**Kick-off: self-following electric golf trolley**

A resort group that hires trolleys to its guests wants a new fleet machine: a battery golf trolley that carries one bag and follows its golfer, with a body styled like a racing car to draw hirers. The group owns the trolleys, stores them, and pays for every repair. We plan 1,200 a year.

**What it must do**
- Carry a 25 kg bag, 220 to 260 mm across.
- Run at up to 9 km/h and climb and hold a 25 per cent slope without going over backwards.
- Follow at 1.5 to 8 m, turn on the spot, and stop by itself if it loses the golfer.
- Last 36 holes on a charge: 4.5 hours of driving at a mean of 60 W. It takes the group's swap battery: 21.6 V, 280 Wh, 150 x 110 x 73 mm, 1.8 kg.
- Roll by hand when the battery is flat.

**Handling**
- Grip 0.9 to 1.1 m above the ground, adjustable by at least 25 mm.
- Guests lean on the grip with 200 N and push it with 150 N.
- Weight 17.8 kg with battery; staff lift it onto racks.
- Fold into a rack bay 1,050 long, 650 wide and 650 mm high.

**Fleet life**
- Outdoors in rain, wet grass and sand, to IP44.
- Staff change batteries and wheels without tools. Other worn or broken parts should be replaceable singly.

**Cost**
Works cost under 1,500 euros, with tooling spread over four years.

**Our means**
We have machining, sheet metal, tube work, welding and assembly in house. Regular suppliers cover plastics, rubber, composites, castings, forgings, pressings, extrusions, electronics and finishing.

The designer's answer:

## What the slope and the golfer ask

I allow 20 kg for the trolley, so 45 kg with the bag.

- **Climb:** 45 x 9.81 x 0.243 = 107 N. Turf drag, taken as 8 per cent, adds 35 N. On wheels of 132 mm radius that is 142 x 0.132 / 2 = 9.4 N m each.
- **Leaning on the grip:** with the handle raised, 200 N acts 453 mm behind the stem's hinge: 91 N m.
- **Pushing:** 150 N acts 778 mm above the mast's foot: 117 N m.
- **Leaning with the bag on:** 200 N acts 511 mm behind the mast's foot, and the bag's own lean on the cradle adds an estimated 50 N m: 102 + 50 = 152 N m, the worst case there.
- **Nose lifted:** (441 + 200) / 2 = 320 N on each rear wheel.

## Choosing the layout

| Question | Chosen | Rejected, and why |
|---|---|---|
| Steering | Two driven rear wheels at different speeds, omni wheels in front | Swivel castor: a 122 mm wheel with 30 mm trail sweeps a 182 mm circle and must swing round at each reversal |
| Motors | Geared, inside the body | Direct-drive hub motors: about 18 times the motor torque, and a cable into a wheel that must come off by hand |
| Mast | Two legs outside the body | One central post: its single lock pin would see twice the load, about 710 MPa, and it would stand in the battery's space |
| Shells | Injection moulded | Thermoformed: cheaper tools, but the nose's seven screw points would be bonded brackets, 8,400 a year |
| Front wheels' arms | One bent plate | Welded arms: a jig and more labour for the same job |

The cost aim settles the last two rows. It also limits paint on the mouldings to the silver nose and side pods; the other shells are coloured through.

## Drives that fit between the wheels

Motor, brake and gearbox lie end to end on each wheel's axis, within 109 mm of the centre plane. A 3,600 rpm motor through 20:1 gives 180 rpm, or 9 km/h. Each wheel gets 6.2 N m rated and 11.9 N m peak, so the steepest climb uses peak torque and can't last. The gearbox is rated at 25 N m. The spring brake holds 1.3 x 20 = 26 N m, against 7.1 N m from the slope.

Each shaft runs in two 6002 bearings, 58 mm between centres. When driving, the outer one carries 320 x 125.5 / 58 = 690 N. The shaft's weakest place is the 11 mm latch groove: 320 N x 42 mm / 131 mm³ = 103 MPa, or 122 MPa with the wheel 8 mm further out to freewheel, before notch effect and kerb shocks, which have still to be set against the steel's fatigue strength.

A sprung latch drops into that groove. In a second groove, 8 mm further out, the wheel clears its drive pin and turns freely on a sintered bush. That answers the flat battery.

An anti-tip wheel, 182 mm behind the axle and 23 mm off the floor, touches after about 7.5 degrees of tilt.

## A mast that folds and stands without play

The mast folds forward 80 degrees at its foot, the handle folds 80 degrees at its neck, and the stem folds back 124 degrees. The stem is 289 mm long: with 60 mm more, the grip's front ends would reach 1,140 mm when raised, 40 mm over the limit.

Tapered locks wedge out the play that a plain pin would leave. At the foot each side takes 76 N m. At a mean radius of 11.8 mm that is 6.4 kN on a 10 mm hardened pin, and 6.4 kN x 5.4 mm / 98 mm³ gives 353 MPa in bending. Two 8 mm spring pins, 24 mm apart, pass it on to the side plate at 3.2 kN each. At the stem, a 12 mm hardened bolt takes 91 / 0.0193 = 4.7 kN, about 227 MPa where it leaves its guide.

One release lifts the stem's bolt and, by two Bowden cables, the foot pins. Friction washers steady the unlocked joints: an estimated 9.5 N m at the stem against less than 8 N m from its weight. The mast may still sink over the last part of its fold and should be guided by hand.

The cradle's horns slope at 28.5 degrees. Bags of 220 and 260 mm touch them about 52 and 62 mm from the middle, well inside the tips.

## Pieces, materials and processes

| Pieces | Material | Process | What it asks of the shape |
|---|---|---|---|
| Frame tubes, side plates, pylon | Aluminium 6061-T6 | Sawn or laser cut, welded | Flat plates and square cuts |
| Front axle, anti-tip fork | Steel S355 | Laser cut, bent; the wheels' nuts welded to the axle | One thickness |
| Axle housings, mast sockets, stem socket and head | Aluminium A356 | Gravity die cast | Draft; turned or drilled seats |
| Yoke core | Aluminium A356, T6 | Investment cast | Arms, plugs and lugs in one piece |
| Legs | Aluminium 6063-T6 | Extruded, rolled | One large radius |
| Lower stem, stem | Aluminium 6061-T6 | Extruded, sawn | Constant section |
| Nose, side pods | ABS, painted | Injection moulded | Draft, even walls |
| Canopy, tub, deck, covers, spoiler | ASA | Injection moulded | The same |
| Front wing | PC | Injection moulded | The same |
| Rear and omni wheels, yoke, cradle, neck, handle | PA6-GF30 | Injection moulded | Draft; yoke, cradle and neck split into halves |
| Rollers; tyres | TPU; EPDM | Moulded; pressed | Round sections |
| Wheel shafts; pivot stubs, lock bolt | Stainless 303; hardened 420 | Turned, ground | Seats reachable in two chuckings |

At 1,200 to 2,400 castings a year, gravity dies suit better than pressure die tools, and the castings can be heat treated. The stem socket and yoke core need that for the lock's load.

Motors, gearboxes, bearings, cameras, radios, screen, index plungers and braking resistor are bought.

## Finding the golfer, and stopping

An ultra-wideband radio gives distance and bearing. Two cameras and a range sensor look out of the tail. The stop key, a broken wire or a loose plug drops a run line; a latch on the drive board then shuts off the motors and lets the brakes fall in, whatever the software does.

## One loom through three hinges

A 4 mm loom climbs the left leg, passes through a hollow hinge pin with a 7 mm bore, and is coiled in the stem to follow the height adjustment. Its plugs are 12 mm across, so it is threaded bare and they are fitted afterwards. Cables reach the drive board through slit foam.

## Building and repairing it

The welded frame takes the drives first, then tray, controller and sensor bridge, then the shells. Front axle, spoiler, mast and handle follow; battery and rear wheels come last.

For a battery change the magnetic rear cover pulls off, one thumb screw is undone, and the pack slides out backwards. The rear wheels come off by their latches. Plain bolts in the front ones would need tools, so an M8 star-grip screw clamps each to a nut welded on the axle. A spring clip through the screw's end keeps the wheel on if the screw works loose; staff pull it out first. A complete drive leaves outwards, but its flange reaches 174 mm above the floor and the deck's edge comes down to 154. The tub's edge is in its way too. So the whole body, the spoiler and the front axle must come off first. The legs are bonded to sockets and core, so a bent leg costs a mast.

## Check against the brief

| Target | Verdict |
|---|---|
| 25 kg bag, 220 to 260 mm | Fit met; strength to be tested |
| 9 km/h | Met: 180 rpm |
| 25 per cent slope | Torque met at peak only (9.4 of 11.9 N m), and how long the motors stand the heat has to be worked out; holding met at the brake; tyre grip on wet grass and backward tipping to be tested |
| Follow at 1.5 to 8 m | To be tested. Nothing looks ahead of the nose: obstacles there go unseen, and a golfer ahead is found by radio alone. Missed on long 25 per cent descents with a full battery: held to 3.2 km/h, the trolley falls back 0.5 m each second behind a golfer at 5 km/h |
| Turn on the spot | Met by layout; the omni wheels give no side grip, so cross slopes are to be tested |
| Stop if the golfer is lost | To be tested |
| 4.5 hours at 60 W | To be tested with a new pack: 270 of 280 Wh leaves only 10 Wh, and brake coils and electronics take about 30 of the 60 W; against 35 N of turf drag the rest gives 3.1 km/h at most, or 14 km in 4.5 hours, so 36 holes are in doubt. Missed with an aged one, which will fall short |
| Fleet battery | Size met: the tray takes 150 x 110 x 73 mm with 0.5 mm to spare at each side; the pack's contacts and screw lug are assumed, and the group must confirm them |
| Roll by hand | Met: second latch groove |
| Grip height, 25 mm adjustment | Met: 934 to 962 mm at the rear of the grip, where guests lean and push, and at most 1,092 mm at its front ends |
| 200 N and 150 N on the grip | Pins of the foot and stem locks met by calculation: 353 and 227 MPa, where hardened stainless steel yields above 1,000; the castings round them, the neck lock and the whole mast to be tested. Missed by the empty trolley, which tips back under 200 N: once the anti-tip wheel touches, they act 394 mm behind it, and resisting those 79 N m takes a centre of gravity 402 mm ahead of that wheel, or about 230 mm ahead of the rear axle. With drives, battery and rear wheels at that axle it lies well short of this, so the anti-tip arm must be longer |
| 17.8 kg | Missed: estimated at 20 kg, of which the gearmotors are 3.3 |
| Rack bay | Met: 924 x 560 x about 550 mm, in 1,050 x 650 x 650 |
| IP44 | Missed by the body: its 8 mm drains admit the 1 mm wire that the first 4 must keep out. Computer and radios rely on the body shedding water; they, the cameras, the range sensor, the motors with their brakes and the battery dock need sealed housings, then a test |
| Tool-free battery and wheels | Met: thumb screw, latches and star-grip screws |
| Single-part repair | Missed for bonded parts (mast, stem, tyres, grip); slow for the drives |
| 1,500 euros | Not costed, which must be done before release; moulded screw points, coloured shells and the one-piece axle serve it |

Two more faults stay open. The release frees mast and stem together, with no interlock. The 100 W braking resistor takes up to 148 W, so the drive board itself slows long descents on a full battery: 107 N x 0.9 m/s = 96 W, or 3.2 km/h on 25 per cent. To keep up at 9 km/h, the resistor must take 107 x 2.5 = 268 W, at 2.6 ohms or less.

## What is to be done next

The model that follows has none of this yet; its release waits for all four, and for the open points above.

1. Range sensors in the nose must stop the drives for anything ahead; their reach has to be worked out from the braking distance.
2. The release needs a catch that a bag in the cradle keeps shut and that otherwise takes a second hand; how it feels the bag has to be worked out.
3. Stiffer friction washers must hold the unlocked mast at every angle; their torque has to be worked out.
4. To ask the group: does it accept 20 kg, a battery change at half-time for aged packs, and mast, stem, grip and tyred wheel as whole spares? And do its packs have the contacts and screw lug that the model assumes?

design.py (build123d, millimetres) builds the pieces and their assembly, and ends with product, the parts list, where each made piece names the folder of its shop programs. Its other words: bodies: what moves as one, the first standing still; joins: how the copies of a body hold; joints: a tree, each at 0 in the pose drawn; stops: copies that meet at the end of a range; couples: gears, screws, belts and cables; rolls: how it runs on the floor; springs: their two ends; cables: drawn only; order: each copy with the way it comes from, and how far; show: about six seconds of the product at work; along: threaded on before the wire is fixed; carries: the load of its use; yearly: how many are made in a year; spec: the ratings, loads, sizes and flows of such a product; drives: what moves each axis; tools: tool points with their payload. Part 1 of 5:

FILE: design.py
"""Self-following electric golf trolley with a racing-car body. x to its right, y forward, z up; the origin lies under the rear axle."""

import math
from functools import cache

from build123d import *


SIDES = (1, -1)  # right, left
WALL = 3  # mouldings
SEAM = 0.4  # between covers
LEAD = 0.6  # lead-in of bores
GASKET_T, GASKET_GAP, GASKET_W = 2, 1.4, 4  # closed-cell foam: free, squeezed, wide

# Rear wheels
WIDTH = 560
WHEEL_R, WHEEL_W = 132, 76
WHEEL_X = WIDTH / 2 - WHEEL_W  # inner face of the rim
RIM_R, RIM_DRAFT, RIM_WALL = 126.8, 0.7, 3.9
SPOKE_W, SPOKE_BLEND, SPOKE_WALL = 14, 48, 2.8
HUB_H, HUB_CAP_D, SPOKE_H = 26, 40, 52  # the spokes are dished from HUB_H to SPOKE_H
TREAD_RIBS, TREAD_GROOVE, TREAD_DEPTH = 64, 5, 1.8
WHEEL_TURN = 5
DRIVE_PLATE_D, DRIVE_PLATE_T, DRIVE_SCREW_R = 62, 5, 25
LATCH_T, LATCH_W, LATCH_TOP, LATCH_TRAVEL = 3.6, 26, 44, 2.5
LATCH_GAP, LATCH_SEAT, LATCH_SPRING_Z, LATCH_PEG = 4, 31, 6, 5
HUB_D, HUB_BUSH = 26, (19, 25)  # sintered bush ISO 2795, 15 x 19 x 25
FREEWHEEL = 8  # latched this much further out, the wheel is clear of its drive pin and runs on its bush

# Drive, measured from the centre plane
RATIO = 20
MOTOR_D, BRAKE_D, BRAKE_X, MOTOR_X, GEARBOX_X = 60, 56, 3, 17, 67
GEARBOX_PILOT, GEARBOX_SCREW_R, MOTOR_PILOT = 36, 25.5, 25
FLANGE_D, FLANGE_T, FLANGE_SCREW_R = 84, 6, 36.5
HOUSING_D, HOUSING_END = 40, 190
SHAFT_D, SHAFT_START, SHAFT_END, SHAFT_COLLAR = 15, 90, 234, 19
TANG_D, TANG_FLAT, GROOVE_D = 12, 4.5, 11
BEARING_X = (112, 170)  # 6002, 15 x 32 x 9
SEAL_X, SEAL_D = 183, 35  # DIN 3760, 15 x 35 x 7
LEADS_AT, LEADS_W, LEADS_R = -20, 12, 38  # the motor's leads and their notch in the side plate: degrees from ahead, wide, reach

# Welded frame
PLATE_X, PLATE_T = 102, 5
PLATE_OUT = PLATE_X + PLATE_T
BEAM_Y, BEAM_Z, BEAM, TUBE_WALL = 66, 146, 40, 2
BEAM_TOP, BEAM_LOW = BEAM_Z + BEAM / 2, BEAM_Z - BEAM / 2
REAR_BEAM_Y, REAR_BEAM = -48, 25
SPINE_W, SPINE_END = 30, 576
RECEIVER, RECEIVER_Z, RECEIVER_END = 25, 72, -85
RECEIVER_TOP = RECEIVER_Z + RECEIVER / 2
TRAY_T, TRAY_REAR, TRAY_SCREWS = 2, -105, [(s * 70, BEAM_Y + d) for s in SIDES for d in (-10, 10)]
BATTERY, BATTERY_FRONT, BATTERY_SCREW_Y = (110, 150, 73), 72, -96
DOCK, DOCK_Z, DOCK_SCREW_X = (48, 14, 22), 190, 17
BRIDGE_T, BRIDGE_Z, BRIDGE_FRONT, BRIDGE_REAR = 1.5, 248, 26, -104
BRIDGE_TOP = BRIDGE_Z + BRIDGE_T
BRIDGE_SCREWS = [(-16, 234), (8, 234)]
COMPUTER, COMPUTER_Y = (56, 85, 20), -22
COMPUTER_SCREWS = [(s * 22, COMPUTER_Y + d) for s in SIDES for d in (-29, 29)]
ANTENNA_AT, BRIDGE_HOLE, BRIDGE_SOCKET = (72, -52), (-72, 12), (-86, -10)
SPREADER_T, SPREADER_Y, SPREADER_SCREWS = 3, 152, (-60, 56)
DRIVE_BOARD, BOARD_T, BOARD_GAP = (150, 92), 1.6, 3
DRIVE_BOARD_HOLES = [(s * 70, y) for s in SIDES for y in (-41, 41)] + [(s * 19, -41) for s in SIDES]
PLUG_PHASES, PLUG_HALLS, PLUG_BATTERY, PLUG_BUS = (44, -39), (70, 11), (0, -39), (50, 41)  # on the drive board; all but the battery's on both sides
PLUG_PACK, PLUG_DUMP = (-24, 11), (-68, -4)
PAD, PAD_Y = (128, 20), -21
CASE, CASE_WALL, CASE_SCREWS = (157, 99, 52), 2, [(s * 84, y) for s in SIDES for y in (-36, 36)]  # the cover of the drive board
CASE_WINDOW, CASE_SEAL = (14, 68, 46), (146, 50, 4)  # from and to x, and deep; the foam over both windows
CASE_CABLES, CASE_CABLE_Z = {20: 4, 32: 4, 44: 6, 54: 5, 64: 4}, -40  # x and size, to both sides
RESISTOR, RESISTOR_Y, RESISTOR_SCREWS = (110, 30, 15), 165, (-60, 60)
POUCH, POUCH_AT = (84, 48, 40), (-24, 193)

# Body. Sections: y, sill z, sill x, knee x and z, shoulder x and z, and how far the knee and the shoulder are rounded
HULL = [
    (-140, 150, 67, 64, 256, 46, 303, 2, 6),
    (-125, 150, 93, 90, 256, 48, 303, 2, 8),
    (-100, 150, 113, 110, 256, 50, 302, 2, 12),
    (-60, 150, 123, 120, 256, 55, 300, 3, 18),
    (-20, 150, 123, 121, 256, 70, 296, 5, 24),
    (14, 150, 123, 121, 254, 86, 290, 14, 26),
    (54, 150, 123, 121, 249, 92, 283, 24, 24),
    (110, 148, 124, 122, 243, 90, 276, 28, 24),
    (160, 146, 130, 127, 236, 86, 270, 32, 26),
    (210, 143, 133, 126, 229, 78, 265, 34, 28),
    (262, 140, 129, 108, 223, 62, 258, 30, 26),
    (300, 136, 108, 83, 219, 46, 253, 26, 22),
    (345, 131, 80, 59, 213, 34, 246, 22, 16),
    (405, 125, 54, 43, 200, 29, 233, 18, 13),
    (490, 119, 43, 36, 178, 26, 209, 15, 12),
    (560, 114, 36, 31, 158, 24, 184, 13, 11),
    (625, 96, 29, 26, 130, 21, 154, 11, 10),
    (665, 83, 25, 23, 112, 19, 131, 9, 9),
    (692, 83, 20, 19, 100, 15, 113, 6, 7),
    (708, 83, 13, 12, 92, 9, 101, 4, 4),
    (716, 83, 5, 4.6, 86, 3.5, 90, 2, 2),
]
CANOPY = [
    (-122, 296, 39, 35, 322, 22, 347, 8, 8),
    (-85, 296, 50, 44, 322, 26, 352, 12, 12),
    (-44, 291, 56, 51, 318, 30, 355, 15, 15),
    (-14, 287, 60, 55, 314, 32, 359, 16, 16),
    (12, 284, 61, 56, 311, 35, 355, 16, 16),
    (32, 280, 62, 58, 304, 45, 334, 12, 12),
    (54, 278, 62, 61.7, 296, 53, 312, 8, 8),
    (92, 272, 62, 61.7, 290, 54, 304, 6, 6),
    (160, 264, 53, 50, 279, 43, 292, 6, 6),
    (230, 256, 38, 35, 268, 28, 278, 5, 6),
    (280, 248, 24, 21, 256, 16, 263, 4, 5),
    (320, 240, 8, 7, 245, 5, 250, 2, 2),
]
SILL = [(165, 146), (263, 140), (408, 125), (610, 111), (622, 96), (668, 83)]  # y, z
NOSE_EDGE = [(0, 330), (2, 284, 10), (14, 268, 20), (62, 256, 40), (96, 232, 30), (104, 190, 40), (125, 158, 40)]
CREASE_Z, COVER_FRONT, LEDGE_Z, WAIST_Z = 254, 4, 119, 154
TAIL_Y, TAIL_LEAN = -137, 21
POD_EDGE = [(290, 132), (246, 162, 60), (222, 212, 30), (232, 232, 14), (300, 232, 200), (380, 215, 300), (445, 193, 300), (540, 149, 300), (606, 109)]
SCOOP = [(420, 128), (305, 149, 120), (259, 166, 50), (236, 214, 24), (246, 228, 9), (300, 227, 200), (420, 196)]
SCOOP_FLOOR, SCOOP_TURN = (51, 400), 10.5
VENT = [(300, 155, 3), (262, 170, 44), (241, 214, 18), (249, 223, 6), (282, 223, 3)]
VENT_FLOOR, VENT_TURN, FILTER_T = (68.5, 305), 25, 3
FIN = ((66, 337, 179), (108, 250, 194))
GILL = [(228.5, 214), (250, 163, 55), (296, 141)]
PANEL_SEAM = [(416, 118), (399, 146, 40), (404, 172, 30), (456, 200)]
POD_SLOT, POD_SCREW, POD_STUD, POD_STEP = (443, 133, 40, 5), (46, 436, 147), (474, 139), 1.5
POD_PEG, GROMMET_FLANGE = (345, 156), 1.5
NOSE_CUPS, NOSE_BOSSES, DECK_CUPS = (125, 228), (452, 537), [(s * 43, -12) for s in SIDES]
DRAIN_D, NOSE_DRAIN_Y, TUB_DRAIN_Y = 8, 262, 168  # where the sprues are drilled out
COCKPIT = [(30, 6, 24), (46, 70, 60), (40, 150, 200), (9, 244, 6)]
COCKPIT_FLOOR, COCKPIT_SLOPE, CANOPY_SCREWS = (40, 292), 6.5, (62, 180)
CANOPY_PEG_Y, CANOPY_PEG_HOLE = -70, 6.4
TUB_Z, KNUCKLE_Z, TUB_FEET = 50, 118, [(s * 80, -20) for s in SIDES]
TUB_FLOOR = [(45, -54, 20), (98, -42, 24), (112, -6, 24), (107, 143, 8), (80, 170, 8), (42, 186, 8), (20, 190, 6)]
TUB_KNUCKLE = [(58, -108, 40), (107, -88, 40), (122, -36, 60), (123, 120, 60), (133, 256, 14), (66, 366, 40), (48, 414, 6)]
TUB_CUPS = [(0, 24, RECEIVER_Z - RECEIVER / 2), (88, SPREADER_Y, BEAM_LOW - SPREADER_T), (-88, SPREADER_Y, BEAM_LOW - SPREADER_T), (0, 340, BEAM_LOW)]
COVER = [  # z, half outline
    (112, [(58, -110, 60), (107, -90, 40), (121, -42, 90), (123, 40)]),
    (122, [(58, -110, 60), (107, -90, 40), (121, -42, 90), (123, 40)]),
    (136, [(60, -103, 60), (107, -86, 40), (121, -42, 90), (123, 40)]),
    (262, [(66, -138, 60), (107, -116, 40), (120, -62, 90), (122, 40)]),
]
GROOVES, GROOVE_Z = (-99, -72, -48, -24, 0, 24, 48, 72, 99), (143, 246)
MAGNET_AT, MAGNET_D = (68, 200), 15
CAMERA_X, CAMERA_Z, CAMERA_D = 38, 273, 22
RANGER_X, RANGER_Z, RANGER_W = 8, 286, 10

# Spoiler and front wing
SPOILER_X, SPOILER_Z, SPOILER_CHORD, SPOILER_Y = 142, 357, 58, -76
SPOILER_END = [(-42, 357), (-60, 376, 6), (-108, 379, 6), (-119, 384, 1), (-115, 368, 10), (-106, 357)]
SLAT_AT, SLAT_CHORD, SLAT_TILT = (-86, 370), 50, 5
STRUT_T, STRUT_X, STRUT_BENDS, STRUT_FOOT, STRUT_HEAD, STRUT_W = 4, 88, (266, 330), -46, -87, 29
STRUT_SCREWS, SPOILER_SCREWS = (222, 238), [(s * 73, STRUT_HEAD + d) for s in SIDES for d in (-7, 7)]
WING_FRONT_VIEW = [(21, 82.6), (36, 72), (161, 72), (180, 122)]  # x, z of the upper face
WING_END = [(636, 55), (718, 55), (716, 73, 8), (700, 92, 80), (672, 109, 80), (647, 119, 2), (639, 80)]
WING_T, WING_SCREWS = 8, [(s * 8, y) for s in SIDES for y in (652, 682)]
STAY_W, STAY_KNEE, STAY_END, STAY_DROP, NOSE_TIP_BOSS = 30, 604, 690, 20, 667  # the tongue of the front axle that carries the wing
WING_RIBS = (644, 660, 674, 690, 702)
FLAP_AT, FLAP_SPAN, FLAP_CHORD, FLAP_TILT, FLAP_POSTS = (97, 668, 86), 136, 44, 9, 36

# Omni wheels
OMNI_R, OMNI_X, OMNI_Y = 61, 146, 548
ROLLERS, ROLLER_D, ROLLER_L, ROW = 9, 16, 21, 9
ROLLER_R, TOOTH_R = OMNI_R - ROLLER_D / 2, OMNI_R - 3
ROLLER_PIN, ROLLER_BUSH_D, OMNI_PIN = (3, 30), 4.5, (3.55, 28)
OMNI_DISC_R, OMNI_SCREW_R, OMNI_CAP_D, OMNI_CAP_T = 43, 28, 34, 4
WHEEL_SCREW_L, WHEEL_CLIP, WHEEL_CLIP_D = 65, 60, 1.2  # a front wheel's star grip screw, how far under its head a spring clip goes through it, and the clip's wire
SPACER_D, SPACER_L, OMNI_SEAT = 12, 22, (21.92, 7.2)  # the seat of a 608 bearing, across and deep
AXLE_T, AXLE_BOLTS, AXLE_ROOT, AXLE_DROOP = 5, (512, 562), 20, 11
PYLON_H, PYLON_ENDS = 25, (500, 574)
AXLE_TOP = BEAM_LOW - PYLON_H
AXLE_X = OMNI_X - 2 * ROW - OMNI_CAP_T  # outer face of the stub's lug

# Anti-tip wheel
TIP_AT, TIP_D, TIP_W = (-182, 47), 48, 30
TIP_ARM, TIP_ARM_ENDS, TIP_BUTTON_Y = 20, (-152, -20), -77
FORK_T, FORK_IN, FORK_BOLTS = 3, 34, [(-139, 70), (-125, 70)]
TIP_NOTCHES = 16

# Mast
PIVOT_Y, PIVOT_Z, MAST_LEAN, MAST_H, MAST_FOLD = 54, 197, 8, 417, 80
SOCKET_X, SOCKET_W, SOCKET_R, SOCKET_H = 142, 36, 29, 66
OVERRUN = 1.5  # degrees from a locked position to its stop
JOURNAL_D, BUSH_D, STUB_D, STUB_PIN_R, STUB_PIN_D, STUB_BORE = 30, 34, 38, 12, 8, 8.5
PIVOT_CAP_T, PIVOT_SPIGOT, PIVOT_NUT = 3, (18, 3), (12.7, 5.5, 10.5)  # the nut: across, high, and its hole
PIVOT_WASHER, HINGE_WASHER = (2, 1.7), (4, 3.2)  # free and squeezed. Their friction is about 14 N m at the mast's foot and 9.5 at the stem, whose weight gives less than 8
STOP_R, STOP_SPAN = (20.5, 26), 28  # the lug on the socket: its radii, and degrees to either side
LEG, LEG_R, LEG_FOOT = (26, 36), 10, 36
LEG_RUN, LEG_BEND_R, LEG_BEND, LEG_TOP, LEG_GRIP = 32, 600, 19, 118, 48
LEG_BOLT, LEG_PEG, LEG_PEG_HOLE, LOOM_AT = (6, 57), 38, 10, (13, 19)
SEAT_GAP, SEAT_LEAD = 0.25, 1  # round a tube that is bonded in its casting
LOCK_TRAVEL, LOCK_TAPER = 10, 5  # plungers and bolt wedge in their seats at so many degrees a side
PLUNGER_D, PLUNGER_M, PLUNGER_TIP = 10, 16, 8.5
LOCK_RUN, LOCK_FLOOR = 1.6, 7.5  # the slot in the stub: how much longer than wide, and the radius of its floor
LOOM_D, LOOM_WAY, BOWDEN_D = 4, 7, 3  # the loom is threaded without its plugs
BARREL_R, BARREL_W, LUG_X, SEAT_Z = 24, 41, 42, -19
YOKE_DEPTH, YOKE_WALL, YOKE_EDGE, ARCH_Z = 22.5, 3.4, 14, -37
YOKE_SCREW, HINGE_D, HINGE_L, HINGE_BUSH_L, SET_SCREW_X = (36, -29), 12, 53, 10, 48
CORE_HUB_D, CORE_X, CORE_T, CORE_Z = 22, (BARREL_W / 2 + HINGE_WASHER[1], 31, 62), 21.4, (25, 46)
CHEEK_D, CHEEK_T = 30, 4  # the core's faces for the friction washers
PLUG_L, PLUG_FLANK, PLUG_NOTCH, BOND = 30, 4, (-4, 2), 0.3  # where the core enters a leg
CRADLE_LEAN, CRADLE_DEPTH, HORN_DEPTH, CRADLE_EDGE, CRADLE_WEB = 34, 21, 15, 4.5, 13
CRADLE = [(21.2, 25), (21.2, -40), (41.5, -40), (41.5, 136, 16), (114, 178, 5), (108, 190, 5), (27, 146, 28), (20, 111, 6)]
WINDOW_X, WINDOW_Z = 17, (46, 87)
RELEASE_Z, RELEASE_H, RELEASE_Y, RELEASE_LIP = 62, 34, (-9.5, 15), 14
EAR_AT, EAR_Y, ADJUSTER_Z, ADJUSTER_LUG_Z = (33.8, 13.2), (-5, 17), (25, 32), 37  # where the release takes a Bowden cable, and its adjuster's head
STRAP_EYE = (95, 175, 6)
CRADLE_SCREWS = [(s * x, z) for x, z in ((24.5, 56), (31, 102)) for s in SIDES]
BOLT_D, BOLT_TIP, BOLT_CONE, BOLT_GUIDE = 12, 16, 23, (14, 20)
GUIDE_BOSS_D, GUIDE_SET_BACK, BOSS_COVER = 30, 2.5, 2  # the core's boss round the bolt's guide, how far the guide's foot lies inside it, and the cradle's wall behind it
LOCK_BUSH, LOCK_BUSH_FLOOR = (16, 9), 13.6

# Stem and handle, measured along the stem from its hinge
STEM_LEAN, STEM_FOLD = 36, 124
STEM, STEM_R, STEM_ENDS = (24, 30), 9, (53, 342)
LOWER_STEM, LOWER_R, LOWER_ENDS, SLIT = (28, 34), 11, (52, 167), (3, 35)
STEM_RISE, SLIDE_GAP, STOP_SLOT_W = 35, 0.2, 4.4
SLEEVE, SLEEVE_TOP, WAIST = (36, 42), 87, 12
STEM_SCREWS, HEAD_SCREW, HEAD_REAR = (62, 78), 316, 25.6
STEM_SCREW, STEM_SCREW_DOG = (4, 5), (2.5, 1)  # ISO 4028: size and length, and those of its dog point
COLLAR_Z, COLLAR_H, COLLAR_WALL, COLLAR_SCREW_Y, COLLAR_LUG = 153, 14, 3.6, 29, 4.8
NECK_Z, NECK_FOLD, HEAD_START, HEAD_R, HEAD_W, HEAD_TONGUE, KNUCKLE_R = 372, 80, 306, 25, 33, 40, 27.5
NECK = [  # z, x, rear, front, and the radii at the rear and the front
    (-68, 19, -25.5, 21, 14, 12),
    (-50, 20, -25.5, 21, 15, 12),
    (-34, 26, -30, 22, 18, 12),
    (-18, 35, -41, 25, 21, 12),
    (4, 39, -47, 27, 22, 13),
    (40, 40, -49, 26, 22, 14),
    (68, 49, -50, 25, 26, 14),
    (90, 68, -52, 24, 30, 14),
    (107, 96, -54, 23, 32, 12),
]
OIL_HOLE = 34  # degrees above the front
CAP_D, CAP_X, CHEEK_X = 41, 42, 22
NECK_AXLE_D, NECK_AXLE_L, DISC_D, DISC_T = 10, 80, 40, 4
NECK_PIN, NECK_PIN_R, NECK_PIN_TURN, BUTTON_TRAVEL, HEAD_LOOM = (8, 14), 14, 10, 8, (4, -9.6)
NECK_TIES, NECK_SCREWS = [(-24, 42), (10, 46)], [(s * 56, y) for s in SIDES for y in (-34, 9)]
HANDLE_Z, GRIP_D, GRIP_REAR = 511, 31, -152
GRIP_ARCS, GRIP_END, TIP_SLANT = ((180, 35), (126, 89)), 118, 22  # radius and degrees of its arcs; where it is cut, and how slanted
GRIP_SCREWS, THUMB_KEY = (20, 62, 109), 89  # degrees round the grip
LID = [(62, -70, 90), (150, -33, 4), (145, 20, 4), (56, 40, 250)]
CONSOLE = [  # z, half outline; it runs into the grip as far as its middle
    (0, [LID[0], (156, -30.5, 4), (152, 18.4, 4), LID[-1]]),
    (-15, [(58, -65, 90), (154, -29, 4), (151, 15, 4), (54, 35, 250)]),
    (-33, [(50, -57, 90), (102, -45, 4), (100, 21, 4), (48, 26, 250)]),
]
BULKHEAD_X, SPOKE_RIBS, THUMB_LEAD_Y, HANDLE_SOCKET = 124, (-24, 4), -12, (0, 12)
HANDLE_DRAINS = [(0, GRIP_REAR - 4), *[(s * 129, -30) for s in SIDES]]
SCREEN, SCREEN_Y = (140, 80), -15  # 5.5 inch, 122 x 68 lit
KEYS, KEY_D, STOP_KEY_D = (-36, -18, 0, 18, 36), 7, 11
BEZEL, BEZEL_AT = (104, 17.6, 15), (0, -73, -10.2)
LID_SCREWS = [(s * 112, y) for s in SIDES for y in (-26, 6)]
KEY_BOARD, KEY_BOARD_AT, SWITCH_Y, SWITCH_L = (96, 56), (-31, -15.7), -25, 3.85
KEY_PLUGS = (0, 18.5), (24, 21.5), (41.5, 3)  # mast loom, screen and thumb keys; all open toward the board's edges
KEY_BOARD_HOLES = [(s * x, y) for s in SIDES for x, y in ((43.5, -12), (43.5, 23))]

MAST = Pos(0, PIVOT_Y, PIVOT_Z) * Rot(X=MAST_LEAN)
YOKE = MAST * Pos(0, 0, MAST_H)
HINGE = Pos(YOKE.position)
CRADLE_AT = HINGE * Rot(X=-CRADLE_LEAN)
CRADLE_IN_YOKE = Rot(X=-CRADLE_LEAN - MAST_LEAN)
STEM_AT = HINGE * Rot(X=STEM_LEAN)
NECK_AT = STEM_AT * Pos(0, 0, NECK_Z)
HANDLE = STEM_AT * Pos(0, 0, HANDLE_Z)
TAIL = Plane((0, TAIL_Y, CREASE_Z + 5), x_dir=(1, 0, 0), z_dir=(0, -math.cos(math.radians(TAIL_LEAN)), math.sin(math.radians(TAIL_LEAN))))
ADD, CUT, KEEP = Mode.ADD, Mode.SUBTRACT, Mode.INTERSECT


# Sketches and solids that the pieces share


def sin(a):
    return math.sin(math.radians(a))


def cos(a):
    return math.cos(math.radians(a))


def tan(a):
    return math.tan(math.radians(a))


def polar(r, count, start=0):
    return [(r * cos(start + 360 * k / count), r * sin(start + 360 * k / count)) for k in range(count)]


def both(half):
    """Corners on the right, and their mirror images on the way back."""
    return [*half, *[(-c[0], *c[1:]) for c in reversed(half) if c[0]]]


def oblong(w, h, r=0, x=0, y=0):
    return [(x + a * w / 2, y + b * h / 2, r) for a, b in ((-1, -1), (1, -1), (1, 1), (-1, 1))]


def outline(corners, inset=0, at=Plane.XY, eased=False):
    """A closed line through corners (a, b, radius), moved in by inset (one number, or one a corner). Eased corners are parabolas that start "radius" from the corner."""
    points, n = [Vector(*c[:2]) for c in corners], len(corners)
    turn = math.copysign(1, sum(points[i - 1].cross(points[i]).Z for i in range(n)))
    ways = [(points[(i + 1) % n] - points[i]).normalized() for i in range(n)]
    moved, backs, bends = [], [], []
    for i, (corner, d) in enumerate(zip(corners, inset if isinstance(inset, list) else [inset] * n)):
        a, b, r = ways[i - 1], ways[i], corner[2] if len(corner) > 2 else 0
        bends.append(math.atan2(a.cross(b).Z, a.dot(b)) * turn)
        moved.append(points[i] + Vector(-a.Y - b.Y, a.X + b.X) * (turn * d / (1 + a.dot(b))))
        slope = math.tan(bends[i] / 2)
        backs.append(r and (max(r - d * slope, 0.4) if eased else max(r * abs(slope) - d * slope, 0.4 * abs(slope))))
    room = [min(1, 0.96 * (moved[(i + 1) % n] - moved[i]).length / (backs[i] + backs[(i + 1) % n] + 1e-9)) for i in range(n)]
    ends, edges = [], []
    for i, p in enumerate(moved):
        back = backs[i] * min(room[i - 1], room[i])
        ends.append((p + (moved[i - 1] - p).normalized() * back, p + (moved[(i + 1) % n] - p).normalized() * back))
    for i, (a, b) in enumerate(ends):
        if backs[i]:
            edges.append(Edge.make_bezier(a, moved[i], b) if eased else Edge.make_tangent_arc(a, moved[i] - a, b))
        edges.append(Edge.make_line(b, ends[(i + 1) % n][0]))
    return Wire(edges).moved(at.location)


def slab(corners, z0, z1, draft=0, inset=0, edge=0, at=Plane.XY):
    """An outline drawn from z0 to z1 off a plane. It narrows by draft degrees, and its far edge is rounded."""
    near = outline(corners, inset, at.offset(z0))
    if draft:
        solid = Solid.make_loft([near, outline(corners, inset + abs(z1 - z0) * tan(draft), at.offset(z1))], ruled=True)
    else:
        solid = Solid.extrude(Face(near), at.z_dir * (z1 - z0))
    if edge:
        solid = solid.fillet(edge, [e for e in solid.edges() if abs(at.to_local_coords(e @ 0.5).Z - z1) < 1e-4])
    return solid


def across(corners, half=200, inset=0):
    """A side view (y, z) drawn through from left to right."""
    return slab(corners, -half, half, inset=inset, at=Plane.YZ)


def block(x0, x1, y0, y1, z0, z1):
    return Solid.make_box(abs(x1 - x0), abs(y1 - y0), abs(z1 - z0), Plane((min(x0, x1), min(y0, y1), min(z0, z1))))


def behind(plane, depth=0):
    """All that lies more than depth behind a plane."""
    return slab(oblong(1600, 1600), -depth, -1200, at=plane)


def rod(a, b, d, draft=0):
    """A round from a to b, d across at a. It narrows by draft degrees."""
    a, b = Vector(a), Vector(b)
    length, plane = (b - a).length, Plane(a, z_dir=b - a)
    return Solid.make_cone(d / 2, d / 2 - length * tan(draft), length, plane) if draft else Solid.make_cylinder(d / 2, length, plane)


def post(x, y, z0, z1, d, draft=0):
    return rod((x, y, z0), (x, y, z1), d, draft)


def pilot(a, b, screw):
    """A cored hole for a tapping screw."""
    return rod(a, b, PILOT[screw] + 0.1, 0.55)


def bored(a, b, d, core=0, beyond=0):
    """A hole from a to b with the drill's point after it. A thread d is cut in a hole of size core, which runs on by beyond."""
    a, b = Vector(a), Vector(b)
    depth = (b - a).length
    end = [(core / 2, depth), (core / 2, depth + beyond), (0, depth + beyond + 0.3 * core)] if core else [(0, depth + 0.3 * d)]
    return turned([(0, 0), (d / 2, 0), (d / 2, depth), *end]).moved(Plane(a, z_dir=b - a).location)


def drilled(holes):
    """The rooms of holes (mouth, end, size, kind): drill, ream, tap, sink for a countersunk screw, seat (reamed, with a lead-in), or lead for the lead-in at a seat's far end."""
    rooms = []
    for a, b, d, kind in holes:
        mouth = Plane(a, z_dir=Vector(b) - Vector(a))
        if kind != "lead":
            rooms.append(bored(a, b, d, d - PITCH[d], 2 * PITCH[d]) if kind == "tap" else bored(a, b, d))
        if kind == "sink":
            rooms.append(Solid.make_cone(1.12 * round(d), 0.12 * round(d), round(d), mouth))
        if kind in ("seat", "lead"):
            rooms.append(Solid.make_cone(d / 2 + LEAD, d / 2 - LEAD, 2 * LEAD, mouth))
    return rooms


def through_seat(a, b, d):
    """The holes of a bore from face a to face b that is reamed in one pass and has a lead-in at both ends."""
    a, b = Vector(a), Vector(b)
    step = (b - a).normalized()
    return [(b, b - step, d, "lead"), (a, b + step, d, "seat")]


def tube_pocket(tube, corner, floor, mouth):
    """The seat of a bonded tube, with its lead-in."""
    rim = mouth - math.copysign(SEAT_LEAD, mouth - floor)
    return [slab(oblong(*tube, corner), floor, mouth, inset=-SEAT_GAP), slab(oblong(*tube, corner), rim, mouth, -45, -SEAT_GAP)]


def slot(width, run, at):
    """The outline of a slot along its plane's x, whose ends' centres lie run apart."""
    x, r = run / 2, width / 2
    edges = [edge for s in SIDES for edge in (Edge.make_line((-s * x, -s * r), (s * x, -s * r)), Edge.make_three_point_arc((s * x, -s * r), (s * (x + r), 0), (s * x, s * r)))]
    return Wire(edges).moved(at.location)


def turned(profile, angle=360):
    """Corners (r, z, radius) turned about z."""
    return Solid.revolve(Face(outline(profile, at=Plane.XZ)), angle, Axis.Z)


def whole(shape):
    return Compound(list(shape.solids()))


def less(shape, *tools):
    return whole(shape.cut(*tools))


def common(shape, tool):
    return whole(shape.intersect(tool))


def union(shape, *others):
    return whole(shape.fuse(*others))


def pair(shape):
    return [shape, shape.mirror(Plane.YZ)]


def strip(path, width):
    """The corners of a band that runs to the left of a path."""
    points, n = [Vector(*p[:2]) for p in path], len(path)
    ways = [(b - a).normalized() for a, b in zip(points, points[1:])]
    back = []
    for i, corner in enumerate(path):
        a, b, r = ways[max(i - 1, 0)], ways[min(i, n - 2)], corner[2] if len(corner) > 2 else 0
        p = points[i] + Vector(-a.Y - b.Y, a.X + b.X) * (width / (1 + a.dot(b)))
        back.append((p.X, p.Y, r and r - math.copysign(width, a.cross(b).Z)))
    return [*path, *reversed(back)]


def even(rows, count):
    """Rows at even steps, on curves that pass through the given ones and never overshoot them."""
    steps = [math.hypot(b[0] - a[0], max(abs(v - u) for u, v in zip(a[1:], b[1:]))) for a, b in zip(rows, rows[1:])]
    rates = [[(v - u) / h for u, v in zip(a, b)] for a, b, h in zip(rows, rows[1:], steps)]
    slopes = [rates[0], *([2 * p * q / (p + q) if p * q > 0 else 0 for p, q in zip(a, b)] for a, b in zip(rates, rates[1:])), rates[-1]]
    out = []
    for i in range(count):
        s, k = i * sum(steps) / (count - 1), 0
        while k < len(steps) - 1 and s > steps[k]:
            s, k = s - steps[k], k + 1
        t, h = s / steps[k], steps[k]
        out.append([(1 + 2 * t) * (1 - t) ** 2 * a + t * (1 - t) ** 2 * h * p + t * t * (3 - 2 * t) * b + t * t * (t - 1) * h * q for a, b, p, q in zip(rows[k], rows[k + 1], slopes[k], slopes[k + 1])])
    return out


def skin(rows, count, inset):
    """A smooth body along y through sections, or the same body inset by a wall."""
    rows, wires = even(rows, count), []
    for k, (y, sill, x, knee_x, knee_z, top_x, top_z, knee, top) in enumerate(rows):
        a, b = rows[max(k - 1, 0)], rows[min(k + 1, count - 1)]
        base, side, roof = (inset * min(math.hypot(1, (b[i] - a[i]) / (b[0] - a[0])), 1.7) for i in (2, 3, 6))
        if top_x - side > 2.5:
            foot = x + (x - knee_x) * 20 / (knee_z - sill)
            half = [(foot, sill - 20), (knee_x, knee_z, knee), (top_x, top_z, top), (0, top_z + top_x / 25, top_x / 2)]
            wires.append(outline(both(half), [base, side, roof, roof, roof, side, base], Plane.XZ.offset(-y), eased=True))
    return Solid.make_loft(wires)


def height(rows, y):
    """The crown of a body at y."""
    fine = even(rows, 400)
    row = min(fine, key=lambda r: abs(r[0] - y))
    return row[6] + row[5] * 0.03


def cup(x, y, seat, mouth, inset=0):
    """A deep well for a screw, which bears on a piece at the height seat."""
    way = math.copysign(1, mouth - seat)
    return post(x, y, seat + way * inset, mouth, 16 - 1.7 * inset, -1)


def allowance(angle, radius, t):
    return math.radians(abs(angle)) * (radius + bend_k(radius, t) * t)


def bend_k(radius, t):
    return 0.38 if radius <= t else 0.43


def setback(angle, radius, t):
    """How far the middle of a bend lies, in the flat, before the corner of the outer faces."""
    return (radius + t) * tan(abs(angle) / 2) - allowance(angle, radius, t) / 2


def flat(corners, holes=(), windows=()):
    """A blank with round holes (x, y, d) and windows."""
    rounds = [Wire.make_circle(d / 2, Plane((x, y, 0))) for x, y, d in holes]
    return Face(outline(corners), [*rounds, *[w if isinstance(w, Wire) else outline(w) for w in windows]])


def folded(face, t, bends):
    """A blank folded along bends (from, to, angle, radius). What lies to the right of a bend turns; inner bends are listed first."""
    for k, (a, b, angle, radius) in enumerate(bends):
        a, b, zone = Vector(*a), Vector(*b), allowance(angle, radius, t)
        along = (b - a).normalized()
        out = Vector(along.Y, -along.X)
        start = a - out * (zone / 2)
        band = Face(Wire.make_polygon([start, start + b - a, start + b - a + out * zone, start + out * zone]))
        parts = face.cut(band).faces()
        if len(parts) < 2:
            continue
        axis = Axis(start + Vector(0, 0, t + radius if angle > 0 else -radius), -along if angle > 0 else along)
        solids = []
        for part in parts:
            turns = part.distance_to(Edge.make_line(start + out * zone, start + b - a + out * zone)) < 1e-4
            solid = folded(part, t, bends[k + 1:])
            solids.append(solid.translate(-out * zone).rotate(axis, abs(angle)) if turns else solid)
        for piece in face.intersect(band).faces():
            spans = [(Vector(v) - start).dot(along) for v in piece.vertices()]
            p, q, up = start + along * min(spans), start + along * max(spans), Vector(0, 0, t)
            solids.append(Solid.revolve(Face(Wire.make_polygon([p, q, q + up, p + up])), abs(angle), axis))
        return union(*solids)
    return Solid.extrude(face, Vector(0, 0, t))


def aerofoil(chord, t, span):
    """A blade along x with a flat underside and its nose toward +y."""
    c = chord / 2
    back = Edge.make_bezier((0, c, 1), (0, c - 2, t * 1.35), (0, 0, t * 1.2), (0, -c, 1.2))
    section = Wire([back, *Wire.make_polygon([(0, -c, 1.2), (0, -c, 0), (0, c, 0), (0, c, 1)], close=False).edges()])
    return Solid.extrude(Face(section), Vector(span, 0, 0)).translate((-span / 2, 0, 0))


def outward(side, x=0, y=0, z=0):
    """A place whose z points out to that side, with its y up."""
    return Plane((side * x, y, z), x_dir=(0, side, 0), z_dir=(side, 0, 0)).location


def facing(point, way):
    """A place whose z points that way."""
    return Plane(point, z_dir=way).location


PILOT = {2.9: 2.3, 3.5: 2.8, 4.2: 3.3}  # for tapping screws
PITCH = {3: 0.5, 4: 0.7, 5: 0.8, 6: 1, 8: 1.25, 16: 1.5}


# Body


@cache
def hull(inset=0):
    return common(skin(HULL, 48, inset), behind(TAIL, inset))


def below_nose(inset=0):
    """All that lies under the sill and behind the nose shell."""
    return across([(-200, 330), *NOSE_EDGE, *SILL, (800, SILL[-1][1]), (800, 0), (-200, 0)], inset=inset)


def pod_opening(inset=0):
    return slab([*POD_EDGE, (POD_EDGE[-1][0], 90), (POD_EDGE[0][0], 90)], 12, 190, -0.6, inset + 0.5, at=Plane.YZ)


def canopy_seat(y):
    return COCKPIT_FLOOR[1] - (y - COCKPIT_FLOOR[0]) * tan(COCKPIT_SLOPE) - WALL - 0.6


def nose_tip_room(grown=0):
    return common(slab(both([(12, 690), (8.5, 706, 3), (4, 711.5, 2)]), 80, 112, 6, -grown), across([(680, 70), (714, 70), (714, 88), (706, 98), (680, 114)], inset=-grown))


def nose_moulding():
    bosses = [*[(y, BEAM_TOP) for y in NOSE_BOSSES], (NOSE_TIP_BOSS, WING_FRONT_VIEW[0][1] + AXLE_T)]
    with BuildPart() as shell:
        add(hull())
        add(below_nose(), mode=CUT)
        add([hull(WALL), nose_tip_room()], mode=CUT)
        add(pair(pod_opening()), mode=CUT)
        add([common(post(0, y, z, 260, 7.2, -0.55), hull(WALL / 2)) for y, z in bosses])
        add([common(slab(oblong(70, 1.4, 0, 0, y), z + 1, 160, -0.5), hull(WALL / 2)) for y, z in bosses[len(NOSE_BOSSES):]])
        add([common(cup(0, y, BEAM_TOP, 300), hull(WALL / 2)) for y in NOSE_CUPS])
        add([cup(0, y, BEAM_TOP, 300, WALL) for y in NOSE_CUPS], mode=CUT)
        add([post(0, y, canopy_seat(y), canopy_seat(y) - 15, 8.4, 0.55) for y in CANOPY_SCREWS])
        add([post(0, y, BEAM_TOP, BEAM_TOP + 4, 4.6) for y in NOSE_CUPS], mode=CUT)
        add([pilot((0, y, z), (0, y, height(HULL, y) - WALL - 1.5), 4.2) for y, z in bosses], mode=CUT)
        add([post(0, y, canopy_seat(y), canopy_seat(y) - 15, PILOT[4.2]) for y in CANOPY_SCREWS], mode=CUT)
    return shell.part


def make_nose_shell():
    with BuildPart() as shell:
        add(nose_moulding())
        add(post(0, NOSE_DRAIN_Y, 240, 280, DRAIN_D), mode=CUT)
    return shell.part


SCOOP_PLANE, VENT_PLANE = (Plane((*at, 0), x_dir=(-sin(a), cos(a), 0), z_dir=(cos(a), sin(a), 0)) for at, a in ((SCOOP_FLOOR, SCOOP_TURN), (VENT_FLOOR, VENT_TURN)))


@cache
def scoop(grown=0, depth=0):
    """The air intake in the right pod."""
    return less(slab(SCOOP, 30, 150, -1.5, -grown, at=Plane.YZ), behind(SCOOP_PLANE, depth or grown), behind(VENT_PLANE, depth or grown))


def pod_fin():
    (tip_x, tip_y, tip_z), (root_x, root_y, root_z) = FIN
    blade = slab(strip([(root_y - 14, root_z + 1), (tip_y, tip_z)], 4), 50, 112, 0.7, at=Plane.YZ)
    return common(common(blade, slab([(40, tip_y + 4), (tip_x, tip_y - 2), (root_x, root_y + 4), (root_x, 220), (40, 220)], 150, 220)), scoop(1, WALL))


def pod_openings():
    y, z, length, h = POD_SLOT
    return [rod((60, *POD_SCREW[1:]), (0, *POD_SCREW[1:]), 4.3, -0.55), slab(oblong(length, h, 2.3, y, z), 35, 60, -1, at=Plane.YZ)]


@cache
def make_side_pod(side=1):
    if side < 0:
        with BuildPart() as pod:
            add(make_side_pod(1))
            mirror(about=Plane.YZ, mode=Mode.REPLACE)
        return pod.part
    foot = SPINE_W / 2 + GROMMET_FLANGE
    stays = [slab(oblong(a, b, 0, *POD_PEG), foot, 80, -0.5, at=Plane.YZ) for a, b in ((11, 1.6), (1.6, 11))]
    with BuildPart() as pod:
        add(common(hull(POD_STEP), less(pod_opening(0.15), below_nose())))
        add(less(hull(POD_STEP + WALL), scoop(WALL)), mode=CUT)
        add(common(union(*stays, rod((foot - 8, *POD_PEG), (80, *POD_PEG), 4.1, -0.55)), hull(WALL)))
        add([scoop(), slab(VENT, 60, 102, -0.6, at=Plane.YZ)], mode=CUT)
        add(pod_fin())
        add(less(slab(strip(PANEL_SEAM, 1.2), 20, 70, at=Plane.YZ), hull(POD_STEP + 0.7)), mode=CUT)
        add(less(slab(strip(GILL, 2.5), 70, 140, at=Plane.YZ), hull(POD_STEP + 1)), mode=CUT)
        add([rod(POD_SCREW, (SPINE_W / 2, *POD_SCREW[1:]), 10.5, 1), rod((38.5, *POD_STUD), (42, *POD_STUD), 7, 5)])
        add(pod_openings(), mode=CUT)
    return pod.part


def filter_blank():
    return Face(outline([((y - VENT_FLOOR[1] + WALL * sin(VENT_TURN)) / cos(VENT_TURN), z, r) for y, z, r in VENT], -2))


def make_vent_filter():
    with BuildPart() as foam:
        extrude(filter_blank(), FILTER_T, dir=(0, 0, 1))
    return foam.part


def below_deck(inset=0):
    """All that lies under the deck: the rear cover, the tub and the room for the mast's pivot."""
    r = SOCKET_R - 2
    gate = [(PIVOT_Y - r - 2, WAIST_Z), (PIVOT_Y - r, PIVOT_Z + r, r - 2), (PIVOT_Y + r, PIVOT_Z + r, r - 2), (PIVOT_Y + r + 2, WAIST_Z - 2)]
    return across([(-200, CREASE_Z + 5), (COVER_FRONT - 2, CREASE_Z, 6), (COVER_FRONT, WAIST_Z), *gate, SILL[0], (800, SILL[0][1]), (800, 0), (-200, 0)], inset=inset)


def sensor_opening():
    return slab(both([(58, 240), (56, 280), (42, 294)]), 114, 150, at=Plane.XZ)


def deck_moulding():
    with BuildPart() as deck:
        add(common(hull(), below_nose(SEAM)))
        add([below_deck(), sensor_opening()], mode=CUT)
        add(hull(WALL), mode=CUT)
        add([common(cup(x, y, BRIDGE_TOP, 320), hull(WALL / 2)) for x, y in DECK_CUPS])
        add([cup(x, y, BRIDGE_TOP, 320, WALL) for x, y in DECK_CUPS], mode=CUT)
        add([post(x, y, BRIDGE_TOP, BRIDGE_TOP + 4, 4.6) for x, y in DECK_CUPS], mode=CUT)
        add(strut_slots(), mode=CUT)
    return deck.part


def make_rear_deck():
    with BuildPart() as deck:
        add(deck_moulding())
        add(post(0, CANOPY_PEG_Y, 290, 310, CANOPY_PEG_HOLE), mode=CUT)
    return deck.part


def strut_slots(grown=0):
    return [slab(oblong(STRUT_T + 4, STRUT_W + 5, 1, s * (PLATE_OUT + STRUT_T / 2 - 1), STRUT_FOOT - 1.5), 250, 290, -1, -grown) for s in SIDES]


def on_tail(x, z):
    """A point of the tail's face, in its plane."""
    return x, (z - TAIL.origin.Z) / cos(TAIL_LEAN)


def make_sensor_pod():
    with BuildPart() as pod:
        add(slab(both([(66, 0, 2), (47, 44, 6)]), 0, 2.5, 8))
        add([post(*on_tail(s * CAMERA_X, CAMERA_Z), 0, 3, CAMERA_D - 4) for s in SIDES], mode=CUT)
        add([post(*on_tail(s * CAMERA_X, CAMERA_Z), 1.5, 3, CAMERA_D + 0.1) for s in SIDES], mode=CUT)
        for s in SIDES:
            add(slab(oblong(RANGER_W - 3, RANGER_W - 3, 0.5, *on_tail(s * RANGER_X, RANGER_Z)), 0, 3), mode=CUT)
            add(slab(oblong(RANGER_W + 0.2, RANGER_W + 0.2, 1, *on_tail(s * RANGER_X, RANGER_Z)), 1.5, 3), mode=CUT)
    return pod.part


def make_camera_window():
    with BuildPart() as window:
        with BuildSketch():
            Circle(CAMERA_D / 2)
        extrude(amount=1)
    return window.part


def make_ranging_window():
    with BuildPart() as window:
        with BuildSketch():
            RectangleRounded(RANGER_W, RANGER_W, 1)
        extrude(amount=1)
    return window.part


CANOPY_REAR = Plane((0, -104, 323), x_dir=(1, 0, 0), z_dir=(0, -cos(25), sin(25)))
COCKPIT_PLANE = Plane((0, *COCKPIT_FLOOR), x_dir=(1, 0, 0), z_dir=(0, sin(COCKPIT_SLOPE), cos(COCKPIT_SLOPE)))


@cache
def canopy_form(inset=0):
    step = slab(oblong(78, 50, 5, 0, -94), 292, 323 - inset, 12, inset)
    cockpit = less(slab(both(COCKPIT), 262, 380, -2, 1.5 - inset), behind(COCKPIT_PLANE, inset))
    return less(union(common(skin(CANOPY, 36, inset), behind(CANOPY_REAR, inset)), step), cockpit)


def make_canopy():
    with BuildPart() as canopy:
        add(canopy_form())
        add(hull(-0.2), mode=CUT)
        add(canopy_form(WALL - 0.4), mode=CUT)
        add([post(0, y, canopy_seat(y), canopy_seat(y) + WALL + 1.5, 11) for y in CANOPY_SCREWS])
        add([post(0, y, canopy_seat(y), canopy_seat(y) + 9, 4.6) for y in CANOPY_SCREWS], mode=CUT)
        add(post(0, CANOPY_PEG_Y, 294, height(CANOPY, CANOPY_PEG_Y) - 1.5, 5, -0.5))
    return canopy.part


@cache
def tub_form(inset=0):
    levels = [(TUB_Z + inset, TUB_FLOOR, inset * 1.2), (KNUCKLE_Z + inset, TUB_KNUCKLE, inset), (175 + inset, TUB_KNUCKLE, inset - 0.8)]
    return Solid.make_loft([outline(both(c), d, Plane.XY.offset(z)) for z, c, d in levels], ruled=True)


COVER_FOOT = [(-130, LEDGE_Z), (-62, LEDGE_Z + 1, 20), (-28, WAIST_Z, 10)]


def above_tub():
    r = HOUSING_D / 2 + 0.5
    saddle = [(-r - 1, WAIST_Z), (-r, WHEEL_R - r, r - 0.5), (r, WHEEL_R - r, r - 0.5), (r + 1, WAIST_Z)]
    return across([*COVER_FOOT, *saddle, (PIVOT_Y + SOCKET_R, WAIST_Z - 2), *SILL[:4], (640, SILL[3][1]), (640, 250), (-130, 250)], inset=-SEAM / 2)


NOSE_FLOOR = Plane((0, *SILL[2]), x_dir=(1, 0, 0), z_dir=(0, SILL[2][1] - SILL[3][1], SILL[3][0] - SILL[2][0]))


def tub_openings():
    return [slab(oblong(RECEIVER + 3, 40, 3, 0, RECEIVER_END + 17), 110, 40, -0.6), slab(oblong(SPINE_W + 7, PYLON_ENDS[1] - PYLON_ENDS[0] + 7, 3, 0, sum(PYLON_ENDS) / 2), 130, 100, -0.6)]


def tub_moulding():
    with BuildPart() as tub:
        add(tub_form())
        add(slab(both([(51, -6), (41, 82), (34, 152), (28, 196, 6)]), -3, 0, at=NOSE_FLOOR))
        add(above_tub(), mode=CUT)
        add(tub_form(WALL), mode=CUT)
        add([common(cup(x, y, z, 30), tub_form(WALL / 2)) for x, y, z in TUB_CUPS])
        add([cup(x, y, z, 30, WALL) for x, y, z in TUB_CUPS], mode=CUT)
        add([turned([(12.5, 1), (15.5, 1), (15.2, -4), (12.8, -4)]).translate((x, y, TUB_Z)) for x, y in TUB_FEET])
        add([post(x, y, z, z - 4, 4.6) for x, y, z in TUB_CUPS] + tub_openings(), mode=CUT)
    return tub.part


def make_tub():
    with BuildPart() as tub:
        add(tub_moulding())
        add(post(0, TUB_DRAIN_Y, TUB_Z - 1, TUB_Z + 6, DRAIN_D), mode=CUT)
    return tub.part


@cache
def cover_form(inset=0):
    return Solid.make_loft([outline(both(c), inset, Plane.XY.offset(z)) for z, c in COVER], ruled=True)


def cover_zone(inset=0):
    return across([*COVER_FOOT, (COVER_FRONT, WAIST_Z + 0.5), (COVER_FRONT - 2, CREASE_Z, 6), (-200, CREASE_Z + 5), (-200, LEDGE_Z - 1)], inset=SEAM + inset)


def make_rear_cover():
    x, z = MAGNET_AT
    with BuildPart() as cover:
        add(common(cover_form(), cover_zone()))
        add(cover_form(WALL + 0.6), mode=CUT)
        for at in GROOVES:
            groove = oblong(6.5 if abs(at) < 90 else 8, GROOVE_Z[1] - GROOVE_Z[0], 2.5, at, sum(GROOVE_Z) / 2)
            add(less(slab(groove, 70, 150, at=Plane.XZ), cover_form(2)), mode=CUT)
        add([common(rod((s * x, BRIDGE_REAR - 0.1, z), (s * x, -140, z), MAGNET_D + 4, -1), cover_form(2)) for s in SIDES])
        for s in SIDES:
            add([rod((s * x, BRIDGE_REAR, z), (s * x, BRIDGE_REAR - 3.1, z), MAGNET_D + 0.2), common(rod((s * x, BRIDGE_REAR, z), (s * x, -140, z), MAGNET_D - 2, 1), cover_form(WALL + 0.4))], mode=CUT)
    return cover.part


# Spoiler and front wing

SLAT = Pos(0, *SLAT_AT) * Rot(X=-SLAT_TILT)


def make_spoiler():
    plate = slab([(SPOILER_X, SPOILER_Z), (SPOILER_X - 0.5, 390), (SPOILER_X - 3, 390), (SPOILER_X - 3.5, SPOILER_Z)], 30, 130, at=Plane.XZ)
    with BuildPart() as spoiler:
        with Locations((0, SPOILER_Y, SPOILER_Z)):
            add(aerofoil(SPOILER_CHORD, 4.3, 2 * SPOILER_X - 3))
        add(pair(common(plate, across(SPOILER_END))))
        add([slab(oblong(4.4, 20, 2, s * STRUT_X, SLAT_AT[0]), SPOILER_Z + 1, SLAT_AT[1] + 2, 1) for s in SIDES])
        add(aerofoil(SLAT_CHORD, 4.3, 2 * SPOILER_X - 8).moved(SLAT), mode=CUT)
        add([post(x, y, SPOILER_Z, SPOILER_Z + 6, 4.5) for x, y in SPOILER_SCREWS], mode=CUT)
        add([post(x, y, SPOILER_Z + 2.8, SPOILER_Z + 6, 8.2) for x, y in SPOILER_SCREWS], mode=CUT)
    return spoiler.part


def make_spoiler_slat():
    with BuildPart() as slat:
        add(aerofoil(SLAT_CHORD, 4.3, 2 * SPOILER_X - 6.8))
    return slat.part


def strut_blank():
    """Flat x runs up the strut, flat y along the trolley."""
    t, (low, high), w = STRUT_T, STRUT_BENDS, STRUT_W / 2
    lean = math.degrees(math.atan2(PLATE_OUT - STRUT_X, high - low))
    slant = math.hypot(PLATE_OUT - STRUT_X, high - low)
    slight, square = (setback(a, t, t) - t / 2 * tan(a / 2) for a in (lean, 90))  # from the corners of the middle plane
    knee = low + slant - 3 * slight
    top = knee + SPOILER_Z - t / 2 - high - slight - square
    rim = [(212, STRUT_FOOT - w, 4), (low + 3, STRUT_FOOT - w), (knee - 3, STRUT_HEAD - w), (top + 23, STRUT_HEAD - w, 4),
           (top + 23, STRUT_HEAD + w, 4), (knee - 3, STRUT_HEAD + w), (low + 3, STRUT_FOOT + w), (212, STRUT_FOOT + w, 4)]
    reach = STRUT_X + t - SPOILER_SCREWS[0][0] - setback(90, t, t)
    holes = [(z, STRUT_FOOT, 5.5) for z in STRUT_SCREWS] + [(top + reach, y, 4.5) for _, y in SPOILER_SCREWS[:2]]
    bends = [((x, -110), (x, -20), a, t) for x, a in ((low - slight, lean), (knee, -lean), (top, 90))]
    return flat(rim, holes), bends


def strut_place(side):
    return Plane((side * (PLATE_OUT + STRUT_T), 0, 0), x_dir=(0, 0, 1), z_dir=(-side, 0, 0))


def strut_flat(side):
    face, bends = strut_blank()
    if side > 0:
        return face, bends
    return face.mirror(Plane.XZ), [((b[0], -b[1]), (a[0], -a[1]), angle, r) for a, b, angle, r in bends]


def make_strut(side=1):
    face, bends = strut_flat(side)
    with BuildPart() as strut:
        add(folded(face, STRUT_T, bends).moved(strut_place(side).location))
    return strut.part

def under_wing(depth):
    """All that lies under the wing's upper face by depth; its end plates are 4 thick."""
    (x0, z0), (x1, z1), (x2, z2), (x3, z3) = WING_FRONT_VIEW
    side = min(depth, 4)
    half = [(220, 20), (220, z3), (x3 + side, z3), (x2 + side - depth * 0.38, z2 - depth, 4), (x1 - depth * 0.3, z1 - depth, 8), (x0 - depth * 0.3, z0 - depth, 6)]
    return slab(both(half), -600, -760, at=Plane.XZ)


def wing_pockets():
    return [common(slab(oblong(w, 100, 0, x, 676), 55, 90, 1), across(WING_END, inset=WALL)) for x, w in ((-128, 63), (-59, 71), (0, 43), (59, 71), (128, 63))]


def make_front_wing():
    (x, y, z), top = FLAP_AT, WING_FRONT_VIEW[0][1]
    with BuildPart() as wing:
        add(common(under_wing(0), across(WING_END)))
        add(under_wing(WING_T), mode=CUT)
        add([common(p, under_wing(WALL)) for p in wing_pockets()], mode=CUT)
        add([common(slab(oblong(2 * WING_FRONT_VIEW[2][0], 1.8, 0, 0, at), 60, 90, -0.6), less(under_wing(WALL / 2), under_wing(WING_T))) for at in WING_RIBS])
        add([post(s * x + d, y, z + 1.5, 71, 6, -1.5) for s in SIDES for d in (-FLAP_POSTS, FLAP_POSTS)])
        add([post(0, NOSE_TIP_BOSS, 60, top, 10), *[post(*at, 60, top, 5.5) for at in WING_SCREWS]], mode=CUT)
    return wing.part


def make_wing_flap():
    with BuildPart() as flap:
        add(aerofoil(FLAP_CHORD, 4.4, FLAP_SPAN + 2).rotate(Axis.X, -FLAP_TILT))
        add(slab(oblong(FLAP_SPAN, 2 * FLAP_CHORD), -4, 9, 0.55), mode=KEEP)
        add([post(d, 0, -3, 1.5, 6.3) for d in (-FLAP_POSTS, FLAP_POSTS)], mode=CUT)
    return flap.part


# Rear wheels: z runs outward from the rim's inner face


def star(tip):
    w = SPOKE_W / 2
    arm = [(tip, -w, 0), (tip, w, 0), (w, w, SPOKE_BLEND)]
    return [(x * cos(a) - y * sin(a), x * sin(a) + y * cos(a), r) for a in (45, 135, 225, 315) for x, y, r in arm]


def dish(drop=0):
    """All that lies under the spokes' dished face."""
    return turned([(0, -10), (140, -10), (140, SPOKE_H + 4 - drop), (HUB_CAP_D / 2 + 2, HUB_H - drop), (0, HUB_H - drop)])


def spoke_channels(wall):
    return common(slab(star(RIM_R - 2), 0, 60, 0.6, wall - 0.6), dish(wall))


def wheel_wells(grown=0):
    return [post(x, y, WALL - grown, 40, 8.2 + 2 * grown, -0.5) for x, y in polar(DRIVE_SCREW_R, 4, 45)]


def latch_peg():
    """It holds the latch's spring."""
    return rod((0, LATCH_SEAT - 1, LATCH_SPRING_Z), (0, LATCH_SEAT + LATCH_PEG, LATCH_SPRING_Z), 5.4)


HUB_SEAT = ((0, 0, 0), (0, 0, HUB_H + 2), HUB_BUSH[0] - 0.08, "seat")


def wheel_moulding():
    inner = RIM_R - RIM_WALL
    with BuildPart() as wheel:
        add(turned([(inner, 0), (RIM_R, 0), (RIM_R - RIM_DRAFT, WHEEL_W), (inner + RIM_DRAFT, WHEEL_W)]))
        add(common(slab(star(inner + 1.5), 0, 60, 0.6, -0.6), dish()))
        add(spoke_channels(SPOKE_WALL), mode=CUT)
        add(post(0, 0, 0, HUB_H - 1, HUB_D, -0.6))
        for k, (x, y) in enumerate(polar(DRIVE_SCREW_R, 4, 45)):
            add([common(post(x, y, 0, HUB_H + 4, 13.4, -0.6), dish(1)), post(x, y, 0, -LATCH_GAP, 8.7, 0.7)])
            add(slab(oblong(20, 2.2, 0, 19, 0), 0, HUB_H - 1, -0.5).rotate(Axis.Z, 90 * k).intersect(spoke_channels(1)).solids())
        add([slab(oblong(9, 3, 0, 0, LATCH_SEAT - 1.45), 0, 2 * LATCH_SPRING_Z, 0.5), latch_peg()])
        add([post(0, 0, 0, HUB_H, HUB_BUSH[0] - 0.4, 0.6), *wheel_wells(), *[post(x, y, -LATCH_GAP, WALL, 4.4) for x, y in polar(DRIVE_SCREW_R, 4, 45)]], mode=CUT)
    return wheel.part


def make_rear_wheel():
    with BuildPart() as wheel:
        add(wheel_moulding())
        add(drilled([HUB_SEAT]), mode=CUT)
    return wheel.part


def tread_groove(z, length):
    """A diamond, deepest in its middle, on the tyre's +x side."""
    base = [(WHEEL_R + 0.4, 0, z - length), (WHEEL_R + 0.4, TREAD_GROOVE / 2 + 0.5, z), (WHEEL_R + 0.4, 0, z + length), (WHEEL_R + 0.4, -TREAD_GROOVE / 2 - 0.5, z)]
    return Solid.make_loft([Wire.make_polygon(base), Vertex(WHEEL_R - TREAD_DEPTH, 0, z)], ruled=True)


def make_tyre():
    pitch = 360 / TREAD_RIBS
    with BuildPart() as tyre:
        add(turned([(RIM_R + 0.03, 0), (WHEEL_R - 1, 0), (WHEEL_R, 1.5), (WHEEL_R, WHEEL_W - 1.5), (WHEEL_R - 1, WHEEL_W), (RIM_R - RIM_DRAFT + 0.03, WHEEL_W)]))
        rows = [(tread_groove(WHEEL_W / 2, 30), 0.25), (tread_groove(0.5, 36), 0.75), (tread_groove(WHEEL_W - 0.5, 36), 0.75)]
        add([groove.rotate(Axis.Z, (k + shift) * pitch) for groove, shift in rows for k in range(TREAD_RIBS)], mode=CUT)
    return tyre.part


def make_spoke_trim():
    """Its arms lie along x and y."""
    r = HUB_CAP_D / 2
    slot = slab([(23, -12.5, 2), (38, -3, 42), (119, -2.8, 2), (119, 2.8, 2), (38, 3, 42), (23, 12.5, 2)], HUB_H - 2, 60)
    with BuildPart() as trim:
        add(less(common(slab(star(RIM_R - RIM_WALL + 0.5), HUB_H - 1, 60, inset=1).rotate(Axis.Z, 45), dish(-2)), dish()))
        add(turned([(0, HUB_H), (r, HUB_H), (r - 0.5, HUB_H + 6.5, 2), (0, HUB_H + 7.5)]))
        add(post(0, 0, HUB_H, HUB_H + 4.5, HUB_CAP_D - 6, 3), mode=CUT)
        add([slot.rotate(Axis.Z, 90 * k) for k in range(4)], mode=CUT)
    return trim.part


def drive_plate_blank():
    x, y, r = 14.6, 2.7, SHAFT_D / 2 + 0.2
    neck = math.sqrt(r * r - y * y)
    edges = []
    for s in SIDES:
        edges += [Edge.make_three_point_arc((s * neck, s * y), (0, s * r), (-s * neck, s * y)),
                  *Wire.make_polygon([(-s * neck, s * y), (-s * x, s * y), (-s * x, -s * y), (-s * neck, -s * y)], close=False).edges()]
    return Face(Wire.make_circle(DRIVE_PLATE_D / 2), [Wire(edges)])


def make_drive_plate():
    with BuildPart() as plate:
        extrude(drive_plate_blank(), DRIVE_PLATE_T, dir=(0, 0, 1))
        with PolarLocations(DRIVE_SCREW_R, 4, 45):
            Hole(2)
    return plate.part
